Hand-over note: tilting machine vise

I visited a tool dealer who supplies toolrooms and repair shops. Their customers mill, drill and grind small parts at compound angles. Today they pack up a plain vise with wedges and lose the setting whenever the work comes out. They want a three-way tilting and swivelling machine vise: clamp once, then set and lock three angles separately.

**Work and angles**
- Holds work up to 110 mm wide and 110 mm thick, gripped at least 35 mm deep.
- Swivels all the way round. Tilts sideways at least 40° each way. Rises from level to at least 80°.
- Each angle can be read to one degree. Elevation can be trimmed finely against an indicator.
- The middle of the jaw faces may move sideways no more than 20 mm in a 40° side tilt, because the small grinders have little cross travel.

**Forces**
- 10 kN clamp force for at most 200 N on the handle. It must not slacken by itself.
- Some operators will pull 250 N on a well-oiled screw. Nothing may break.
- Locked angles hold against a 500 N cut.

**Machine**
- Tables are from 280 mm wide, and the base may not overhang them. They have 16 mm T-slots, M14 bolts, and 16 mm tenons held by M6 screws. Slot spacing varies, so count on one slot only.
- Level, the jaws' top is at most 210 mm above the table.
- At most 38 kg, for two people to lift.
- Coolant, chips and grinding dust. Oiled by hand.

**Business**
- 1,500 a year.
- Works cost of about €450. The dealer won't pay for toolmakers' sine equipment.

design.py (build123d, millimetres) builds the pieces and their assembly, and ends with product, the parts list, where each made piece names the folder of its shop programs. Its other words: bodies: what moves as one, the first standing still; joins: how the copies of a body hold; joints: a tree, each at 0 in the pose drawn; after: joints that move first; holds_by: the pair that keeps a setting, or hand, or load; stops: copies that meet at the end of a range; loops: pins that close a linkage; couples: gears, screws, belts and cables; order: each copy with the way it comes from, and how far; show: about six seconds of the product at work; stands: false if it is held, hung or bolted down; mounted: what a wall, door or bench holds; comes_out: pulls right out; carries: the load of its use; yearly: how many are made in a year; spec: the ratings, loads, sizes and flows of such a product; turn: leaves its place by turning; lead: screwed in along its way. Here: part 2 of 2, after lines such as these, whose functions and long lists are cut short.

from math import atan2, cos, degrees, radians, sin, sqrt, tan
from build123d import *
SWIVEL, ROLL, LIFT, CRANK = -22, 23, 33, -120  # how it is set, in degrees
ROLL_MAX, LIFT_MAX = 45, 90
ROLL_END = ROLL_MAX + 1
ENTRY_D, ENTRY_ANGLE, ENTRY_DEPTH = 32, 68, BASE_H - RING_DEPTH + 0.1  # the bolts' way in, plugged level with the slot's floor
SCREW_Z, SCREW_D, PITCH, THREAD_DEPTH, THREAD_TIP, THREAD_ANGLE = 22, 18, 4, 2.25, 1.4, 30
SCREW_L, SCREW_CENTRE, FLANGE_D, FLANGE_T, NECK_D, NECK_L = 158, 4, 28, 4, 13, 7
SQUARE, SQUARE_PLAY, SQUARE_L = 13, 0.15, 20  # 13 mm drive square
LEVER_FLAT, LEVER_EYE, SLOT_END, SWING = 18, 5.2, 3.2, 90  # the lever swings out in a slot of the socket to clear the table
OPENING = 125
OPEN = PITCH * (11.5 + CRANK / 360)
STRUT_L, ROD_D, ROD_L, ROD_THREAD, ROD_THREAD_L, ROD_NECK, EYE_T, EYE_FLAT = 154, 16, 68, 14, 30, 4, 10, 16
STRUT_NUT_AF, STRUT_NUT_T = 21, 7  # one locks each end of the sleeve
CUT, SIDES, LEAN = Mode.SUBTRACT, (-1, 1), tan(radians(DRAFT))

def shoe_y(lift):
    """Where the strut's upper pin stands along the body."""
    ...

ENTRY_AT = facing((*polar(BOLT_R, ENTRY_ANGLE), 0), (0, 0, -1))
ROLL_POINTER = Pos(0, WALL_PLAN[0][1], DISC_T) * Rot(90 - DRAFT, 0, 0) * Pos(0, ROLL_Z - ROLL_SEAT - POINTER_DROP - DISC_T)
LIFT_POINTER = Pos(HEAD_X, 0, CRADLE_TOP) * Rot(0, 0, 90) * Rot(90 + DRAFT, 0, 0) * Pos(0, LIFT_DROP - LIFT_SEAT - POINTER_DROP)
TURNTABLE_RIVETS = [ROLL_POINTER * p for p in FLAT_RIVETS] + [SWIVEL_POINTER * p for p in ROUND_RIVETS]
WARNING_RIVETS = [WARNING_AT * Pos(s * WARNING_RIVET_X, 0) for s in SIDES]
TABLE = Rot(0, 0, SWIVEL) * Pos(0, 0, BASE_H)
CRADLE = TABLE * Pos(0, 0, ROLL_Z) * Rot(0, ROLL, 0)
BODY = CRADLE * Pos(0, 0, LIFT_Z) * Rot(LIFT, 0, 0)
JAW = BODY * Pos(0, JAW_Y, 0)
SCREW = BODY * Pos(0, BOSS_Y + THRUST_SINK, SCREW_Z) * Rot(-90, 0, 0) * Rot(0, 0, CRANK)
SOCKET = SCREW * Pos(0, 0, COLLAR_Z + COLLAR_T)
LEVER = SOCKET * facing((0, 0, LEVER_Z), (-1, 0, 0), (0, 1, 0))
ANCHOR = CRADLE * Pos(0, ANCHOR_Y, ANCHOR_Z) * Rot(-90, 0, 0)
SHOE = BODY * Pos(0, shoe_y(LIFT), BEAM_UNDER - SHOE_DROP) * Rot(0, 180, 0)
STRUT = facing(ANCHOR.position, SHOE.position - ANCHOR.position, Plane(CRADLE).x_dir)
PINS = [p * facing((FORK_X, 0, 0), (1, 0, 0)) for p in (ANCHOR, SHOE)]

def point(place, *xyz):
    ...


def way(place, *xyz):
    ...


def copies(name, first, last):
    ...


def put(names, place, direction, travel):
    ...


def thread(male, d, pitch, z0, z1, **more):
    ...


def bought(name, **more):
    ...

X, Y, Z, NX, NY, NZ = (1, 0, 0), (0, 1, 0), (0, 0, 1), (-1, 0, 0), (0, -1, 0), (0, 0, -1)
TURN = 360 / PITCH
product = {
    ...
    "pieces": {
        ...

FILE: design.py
        "Left-hand nut": bought("thin nut DIN 439 M14 left-hand", material="steel", threads=[thread(False, ROD_THREAD, 2, 0, STRUT_NUT_T, left=True)]),
        "Shoe bolt": bought("square-head bolt GB/T 8 M10x30, 8.8", material="steel", threads=[thread(True, 10, 1.5, 4, 30)]),
        "Shoe washer": bought("ISO7089 M10"),
        "Shoe nut": bought("ISO4032 M10"),
        "Clip": bought("DIN6799 6"),
        "Rivet": bought("round-head grooved pin ISO 8746 2x5", material="steel", finish="steel"),
    },

    "bodies": {
        "base": ["Base-1", "Entry plug-1"],
        "turntable": ["Turntable-1", "Roll gib-1", "Stop screw-1", "Pointer-1", "Swivel pointer-1", *copies("Lock screw", 1, 4), *copies("Rivet", 1, 4),
                      *copies("Swivel bolt", 1, 2), *copies("Swivel washer", 1, 2), *copies("Swivel nut", 1, 2)],
        "cradle": ["Cradle-1", "Lift gib-1", "Pointer-2", "Anchor-1", "Clevis pin-1", "Clip-1", *copies("Lift screw", 1, 2), *copies("Rivet", 5, 6), *copies("Anchor screw", 1, 2)],
        "body": ["Body-1", "Bush-1", "Jaw plate-1", "Thrust washer-2", "Warning plate-1", *copies("Plate screw", 1, 2), *copies("Rivet", 7, 8)],
        "jaw": ["Sliding jaw-1", "Jaw plate-2", "Lead nut-1", "Lock screw-5", "Jaw gib-1", *copies("Plate screw", 3, 4), *copies("Gib screw", 1, 3),
                *copies("Gib nut", 1, 3), *copies("Keeper", 1, 2), *copies("Keeper screw", 1, 8)],
        "screw": ["Lead screw-1", "Seal ring-1", "Collar-1", "Cross pin-1", "Thrust washer-1", "Thrust bearing-1"],
        "socket": ["Socket-1", "Lever pin-1"],
        "lever": ["Lever-1", "Grip-1"],
        "strut": ["Lower rod-1", "Strut nut-1", "Sleeve-1", "Left-hand nut-1", "Upper rod-1"],
        "shoe": ["Shoe-1", "Shoe bolt-1", "Shoe washer-1", "Shoe nut-1", "Clevis pin-2", "Clip-2"],
    },
    "joins": [
        ["Lead nut-1", "Sliding jaw-1", "glue"],  # retaining compound; a shoulder takes the thrust
        ["Grip-1", "Lever-1", "overmould"],  # on a knurl
        ["Cross pin-1", "Lead screw-1", "press"], ["Cross pin-1", "Collar-1", "press"], ["Lever pin-1", "Socket-1", "press"],
        ["Entry plug-1", "Base-1", "press"], ["Bush-1", "Body-1", "press"],
        ["Seal ring-1", "Lead screw-1", "glue"],
        *[[r, "Turntable-1", "press"] for r in copies("Rivet", 1, 4)], *[[r, "Cradle-1", "press"] for r in copies("Rivet", 5, 6)],
        *[[r, "Body-1", "press"] for r in copies("Rivet", 7, 8)],
    ],
    "joints": [
        {"name": "swivel", "type": "hinge", "on": "base", "moves": "turntable", "at": point(TABLE), "axis": Z, "holds_by": ["Turntable-1", "Base-1"]},
        {"name": "roll", "type": "hinge", "on": "turntable", "moves": "cradle", "at": point(CRADLE), "axis": way(CRADLE, *Y),
         "range": [-ROLL_END - ROLL, ROLL_END - ROLL], "holds_by": ["Roll gib-1", "Cradle-1"]},
        # The shoe clamps the lift too; near level the lever is swung out to clear the table
        {"name": "lift", "type": "hinge", "on": "cradle", "moves": "body", "at": point(BODY), "axis": way(BODY, *X),
         "range": [-LIFT, LIFT_MAX - LIFT], "after": {"swing": 40}, "holds_by": ["Lift gib-1", "Body-1"]},
        # The free lever swings down; under load the thread locks itself and holds it
        {"name": "handle", "type": "hinge", "on": "body", "moves": "screw", "at": point(SCREW), "axis": way(BODY, *Y),
         "range": [-OPEN * TURN, (OPENING - OPEN) * TURN], "holds_by": "hand"},
        {"name": "socket", "type": "slide", "on": "screw", "moves": "socket", "at": point(SOCKET), "axis": way(BODY, *Y), "range": [0, SQUARE_L], "comes_out": True},
        {"name": "swing", "type": "hinge", "on": "socket", "moves": "lever", "at": point(LEVER), "axis": way(LEVER, *X), "range": [0, SWING], "holds_by": "hand"},
        {"name": "jaw", "type": "slide", "on": "body", "moves": "jaw", "at": point(JAW), "axis": way(BODY, *Y), "range": [-OPEN, OPENING - OPEN]},
        {"name": "strut", "type": "hinge", "on": "cradle", "moves": "strut", "at": point(ANCHOR), "axis": way(CRADLE, *X)},
        {"name": "shoe", "type": "slide", "on": "body", "moves": "shoe", "at": point(SHOE), "axis": way(BODY, *Y),
         "range": [shoe_y(LIFT_MAX) - shoe_y(LIFT), shoe_y(0) - shoe_y(LIFT)], "holds_by": ["Shoe-1", "Body-1"]},
    ],
    "loops": [{"between": ["strut", "shoe"], "at": point(SHOE), "axis": way(CRADLE, *X)}],
    "couples": [{"follows": "jaw", "drive": "handle", "ratio": 1 / TURN, "left": True, "between": ["Lead nut-1", "Lead screw-1"]}],
    "stops": [
        *[{"joint": "roll", "at": s * ROLL_END - ROLL, "between": ["Cradle-1", "Stop screw-1"]} for s in SIDES],
        *[{"joint": "swing", "at": at, "between": ["Lever-1", "Socket-1"]} for at in (0, SWING)],
        {"joint": "socket", "at": 0, "between": ["Socket-1", "Collar-1"]},
        {"joint": "shoe", "at": shoe_y(LIFT_MAX) - shoe_y(LIFT), "between": ["Shoe bolt-1", "Body-1"]},
        {"joint": "lift", "at": -LIFT, "between": ["Body-1", "Cradle-1"]},
        {"joint": "lift", "at": LIFT_MAX - LIFT, "between": ["Shoe bolt-1", "Body-1"]},  # through the strut
        {"joint": "jaw", "at": -OPEN, "between": ["Jaw plate-2", "Jaw plate-1"]},
        {"joint": "jaw", "at": OPENING - OPEN, "between": ["Lead nut-1", "Lead screw-1"]},
    ],
    "order": [
        {"put": ["Base-1"]},

        *[{**put(f"Swivel bolt-{n}", TABLE, NZ, 90), "turn": {"at": [0, 0, 0], "axis": Z, "angle": ENTRY_ANGLE - a - SWIVEL}} for n, a in ((1, 180), (2, 0))],
        put("Entry plug-1", ENTRY_AT, Z, 20),
        put("Turntable-1", TABLE, Z, 60),
        put(copies("Swivel washer", 1, 2), TABLE, Z, 50),
        put(copies("Swivel nut", 1, 2), TABLE, Z, 50),
        {**put("Cradle-1", TABLE, Z, 80), "turn": {"at": point(CRADLE), "axis": way(CRADLE, *Y), "angle": 130 - ROLL}},
        {**put("Roll gib-1", TABLE, NY, 50), "turn": {"at": point(CRADLE), "axis": way(CRADLE, *Y), "angle": 100}},
        put(copies("Lock screw", 1, 4), TABLE, NY, 45),
        put("Stop screw-1", TABLE, NZ, 65),
        {"put": ["Body-1"], "path": [way(CRADLE, -4, 0, 0), way(CRADLE, 0, 0, 120)]},
        put("Bush-1", SCREW, Z, 30),
        {**put("Lift gib-1", CRADLE, NX, 70), "turn": {"at": point(BODY), "axis": way(BODY, *X), "angle": -135}},
        put(copies("Lift screw", 1, 2), CRADLE, NX, 45),
        {"group": "screw", "steps": [{"put": ["Lead screw-1"]}, put("Seal ring-1", SCREW, NZ, SCREW_L + 2)]},  # glued on, over the screw's tip
        {"group": "slide", "steps": [
            {"put": ["Sliding jaw-1"]},
            put("Lead nut-1", JAW, Y, 45),
            put("Lock screw-5", JAW, NX, 55),
            {**put("@screw", JAW, Y, 70), "lead": -PITCH, "at": point(SCREW)},
            *[put(name, SCREW, Z, 65) for name in ("Thrust washer-1", "Thrust bearing-1", "Thrust washer-2")]]},
        {"put": ["@slide"], "path": [way(BODY, 0, -65, 0), way(BODY, 0, 0, 80)]},
        put("Collar-1", SCREW, Z, 45),
        put("Cross pin-1", SCREW, X, 35),
        put("Jaw gib-1", JAW, NZ, 30),
        put(copies("Keeper", 1, 2), JAW, NZ, 20),
        put(copies("Keeper screw", 1, 8), JAW, NZ, 18),
        put(copies("Gib screw", 1, 3), JAW, NX, 35),
        put(copies("Gib nut", 1, 3), JAW, NX, 15),
        put("Jaw plate-1", BODY, Z, 50),
        {"put": copies("Plate screw", 1, 2), "path": [way(BODY, 0, 30, 0), way(BODY, 0, 0, 40)]},
        put("Jaw plate-2", BODY, Z, 50),
        {"put": copies("Plate screw", 3, 4), "path": [way(BODY, 0, -30, 0), way(BODY, 0, 0, 40)]},
        put("Anchor-1", CRADLE, Y, 30),
        put(copies("Anchor screw", 1, 2), CRADLE, Y, 30),
        put("Shoe bolt-1", BODY, Y, 90),
        put("Shoe-1", BODY, NZ, 40),
        put("Shoe washer-1", BODY, NZ, 30),
        put("Shoe nut-1", BODY, NZ, 30),
        {"group": "upper rod", "steps": [{"put": ["Upper rod-1"]}, put("Left-hand nut-1", STRUT, NZ, 35)]},
        {"group": "strut", "steps": [{"put": ["Lower rod-1"]}, *[put(name, STRUT, Z, 35) for name in ("Strut nut-1", "Sleeve-1", "@upper rod")]]},  # screwed on
        put("@strut", BODY, NZ, 50),
        put(copies("Clevis pin", 1, 1), PINS[0], Z, 35),
        put(copies("Clevis pin", 2, 2), PINS[1], Z, 35),
        put("Clip-1", PINS[0], NX, 12),
        put("Clip-2", PINS[1], NX, 12),
        put("Pointer-1", TABLE * ROLL_POINTER, Z, 25),
        put("Swivel pointer-1", TABLE, X, 20),
        {"put": ["Warning plate-1"], "path": [way(BODY, -6, 0, 0), way(BODY, 0, 0, -40)]},
        {"put": ["Pointer-2"], "path": [way(CRADLE, 8, 0, 0), way(CRADLE, 40, 0, 60)]},
        *[put(f"Rivet-{n + 1}", TABLE * p, Z, 10) for n, p in enumerate(TURNTABLE_RIVETS)],
        {"put": copies("Rivet", 5, 6), "path": [way(CRADLE * LIFT_POINTER, 0, 0, 8), way(CRADLE, 40, 0, 60)]},
        *[put(f"Rivet-{n + 7}", BODY * p, Z, 10) for n, p in enumerate(WARNING_RIVETS)],
        {"group": "grip", "steps": [{"put": ["Lever-1"]}, put("Grip-1", LEVER, Z, 75)]},  # moulded in place
        {"group": "handle", "steps": [{"put": ["Socket-1"]}, put("@grip", LEVER, Z, 30), put("Lever pin-1", SOCKET, Y, 30)]},
        put("@handle", SCREW, Z, 30),
    ],
    "show": [
        {"move": {"handle": -8 * 360}, "seconds": 2.4, "steady": True},
        {"move": {"lift": 50}, "seconds": 1.1},
        {"move": {"lift": -15, "roll": -55}, "seconds": 1.5},
        {"move": {"swivel": -60}, "seconds": 1.2},
    ],
    "carries": [{"on": ["Body-1"], "newtons": 500}],  # a milling cut
    "stands": False,
    "mounted": ["Base-1"],  # by two bolts of the machine table
    "spec": {
        "work": [{"drive": "handle", "by": "arm", "out": "jaw", "travel": OPENING, "newtons": 10000}],
        "loads": [{"joint": "handle", "newton_metres": 35}],
    },
}
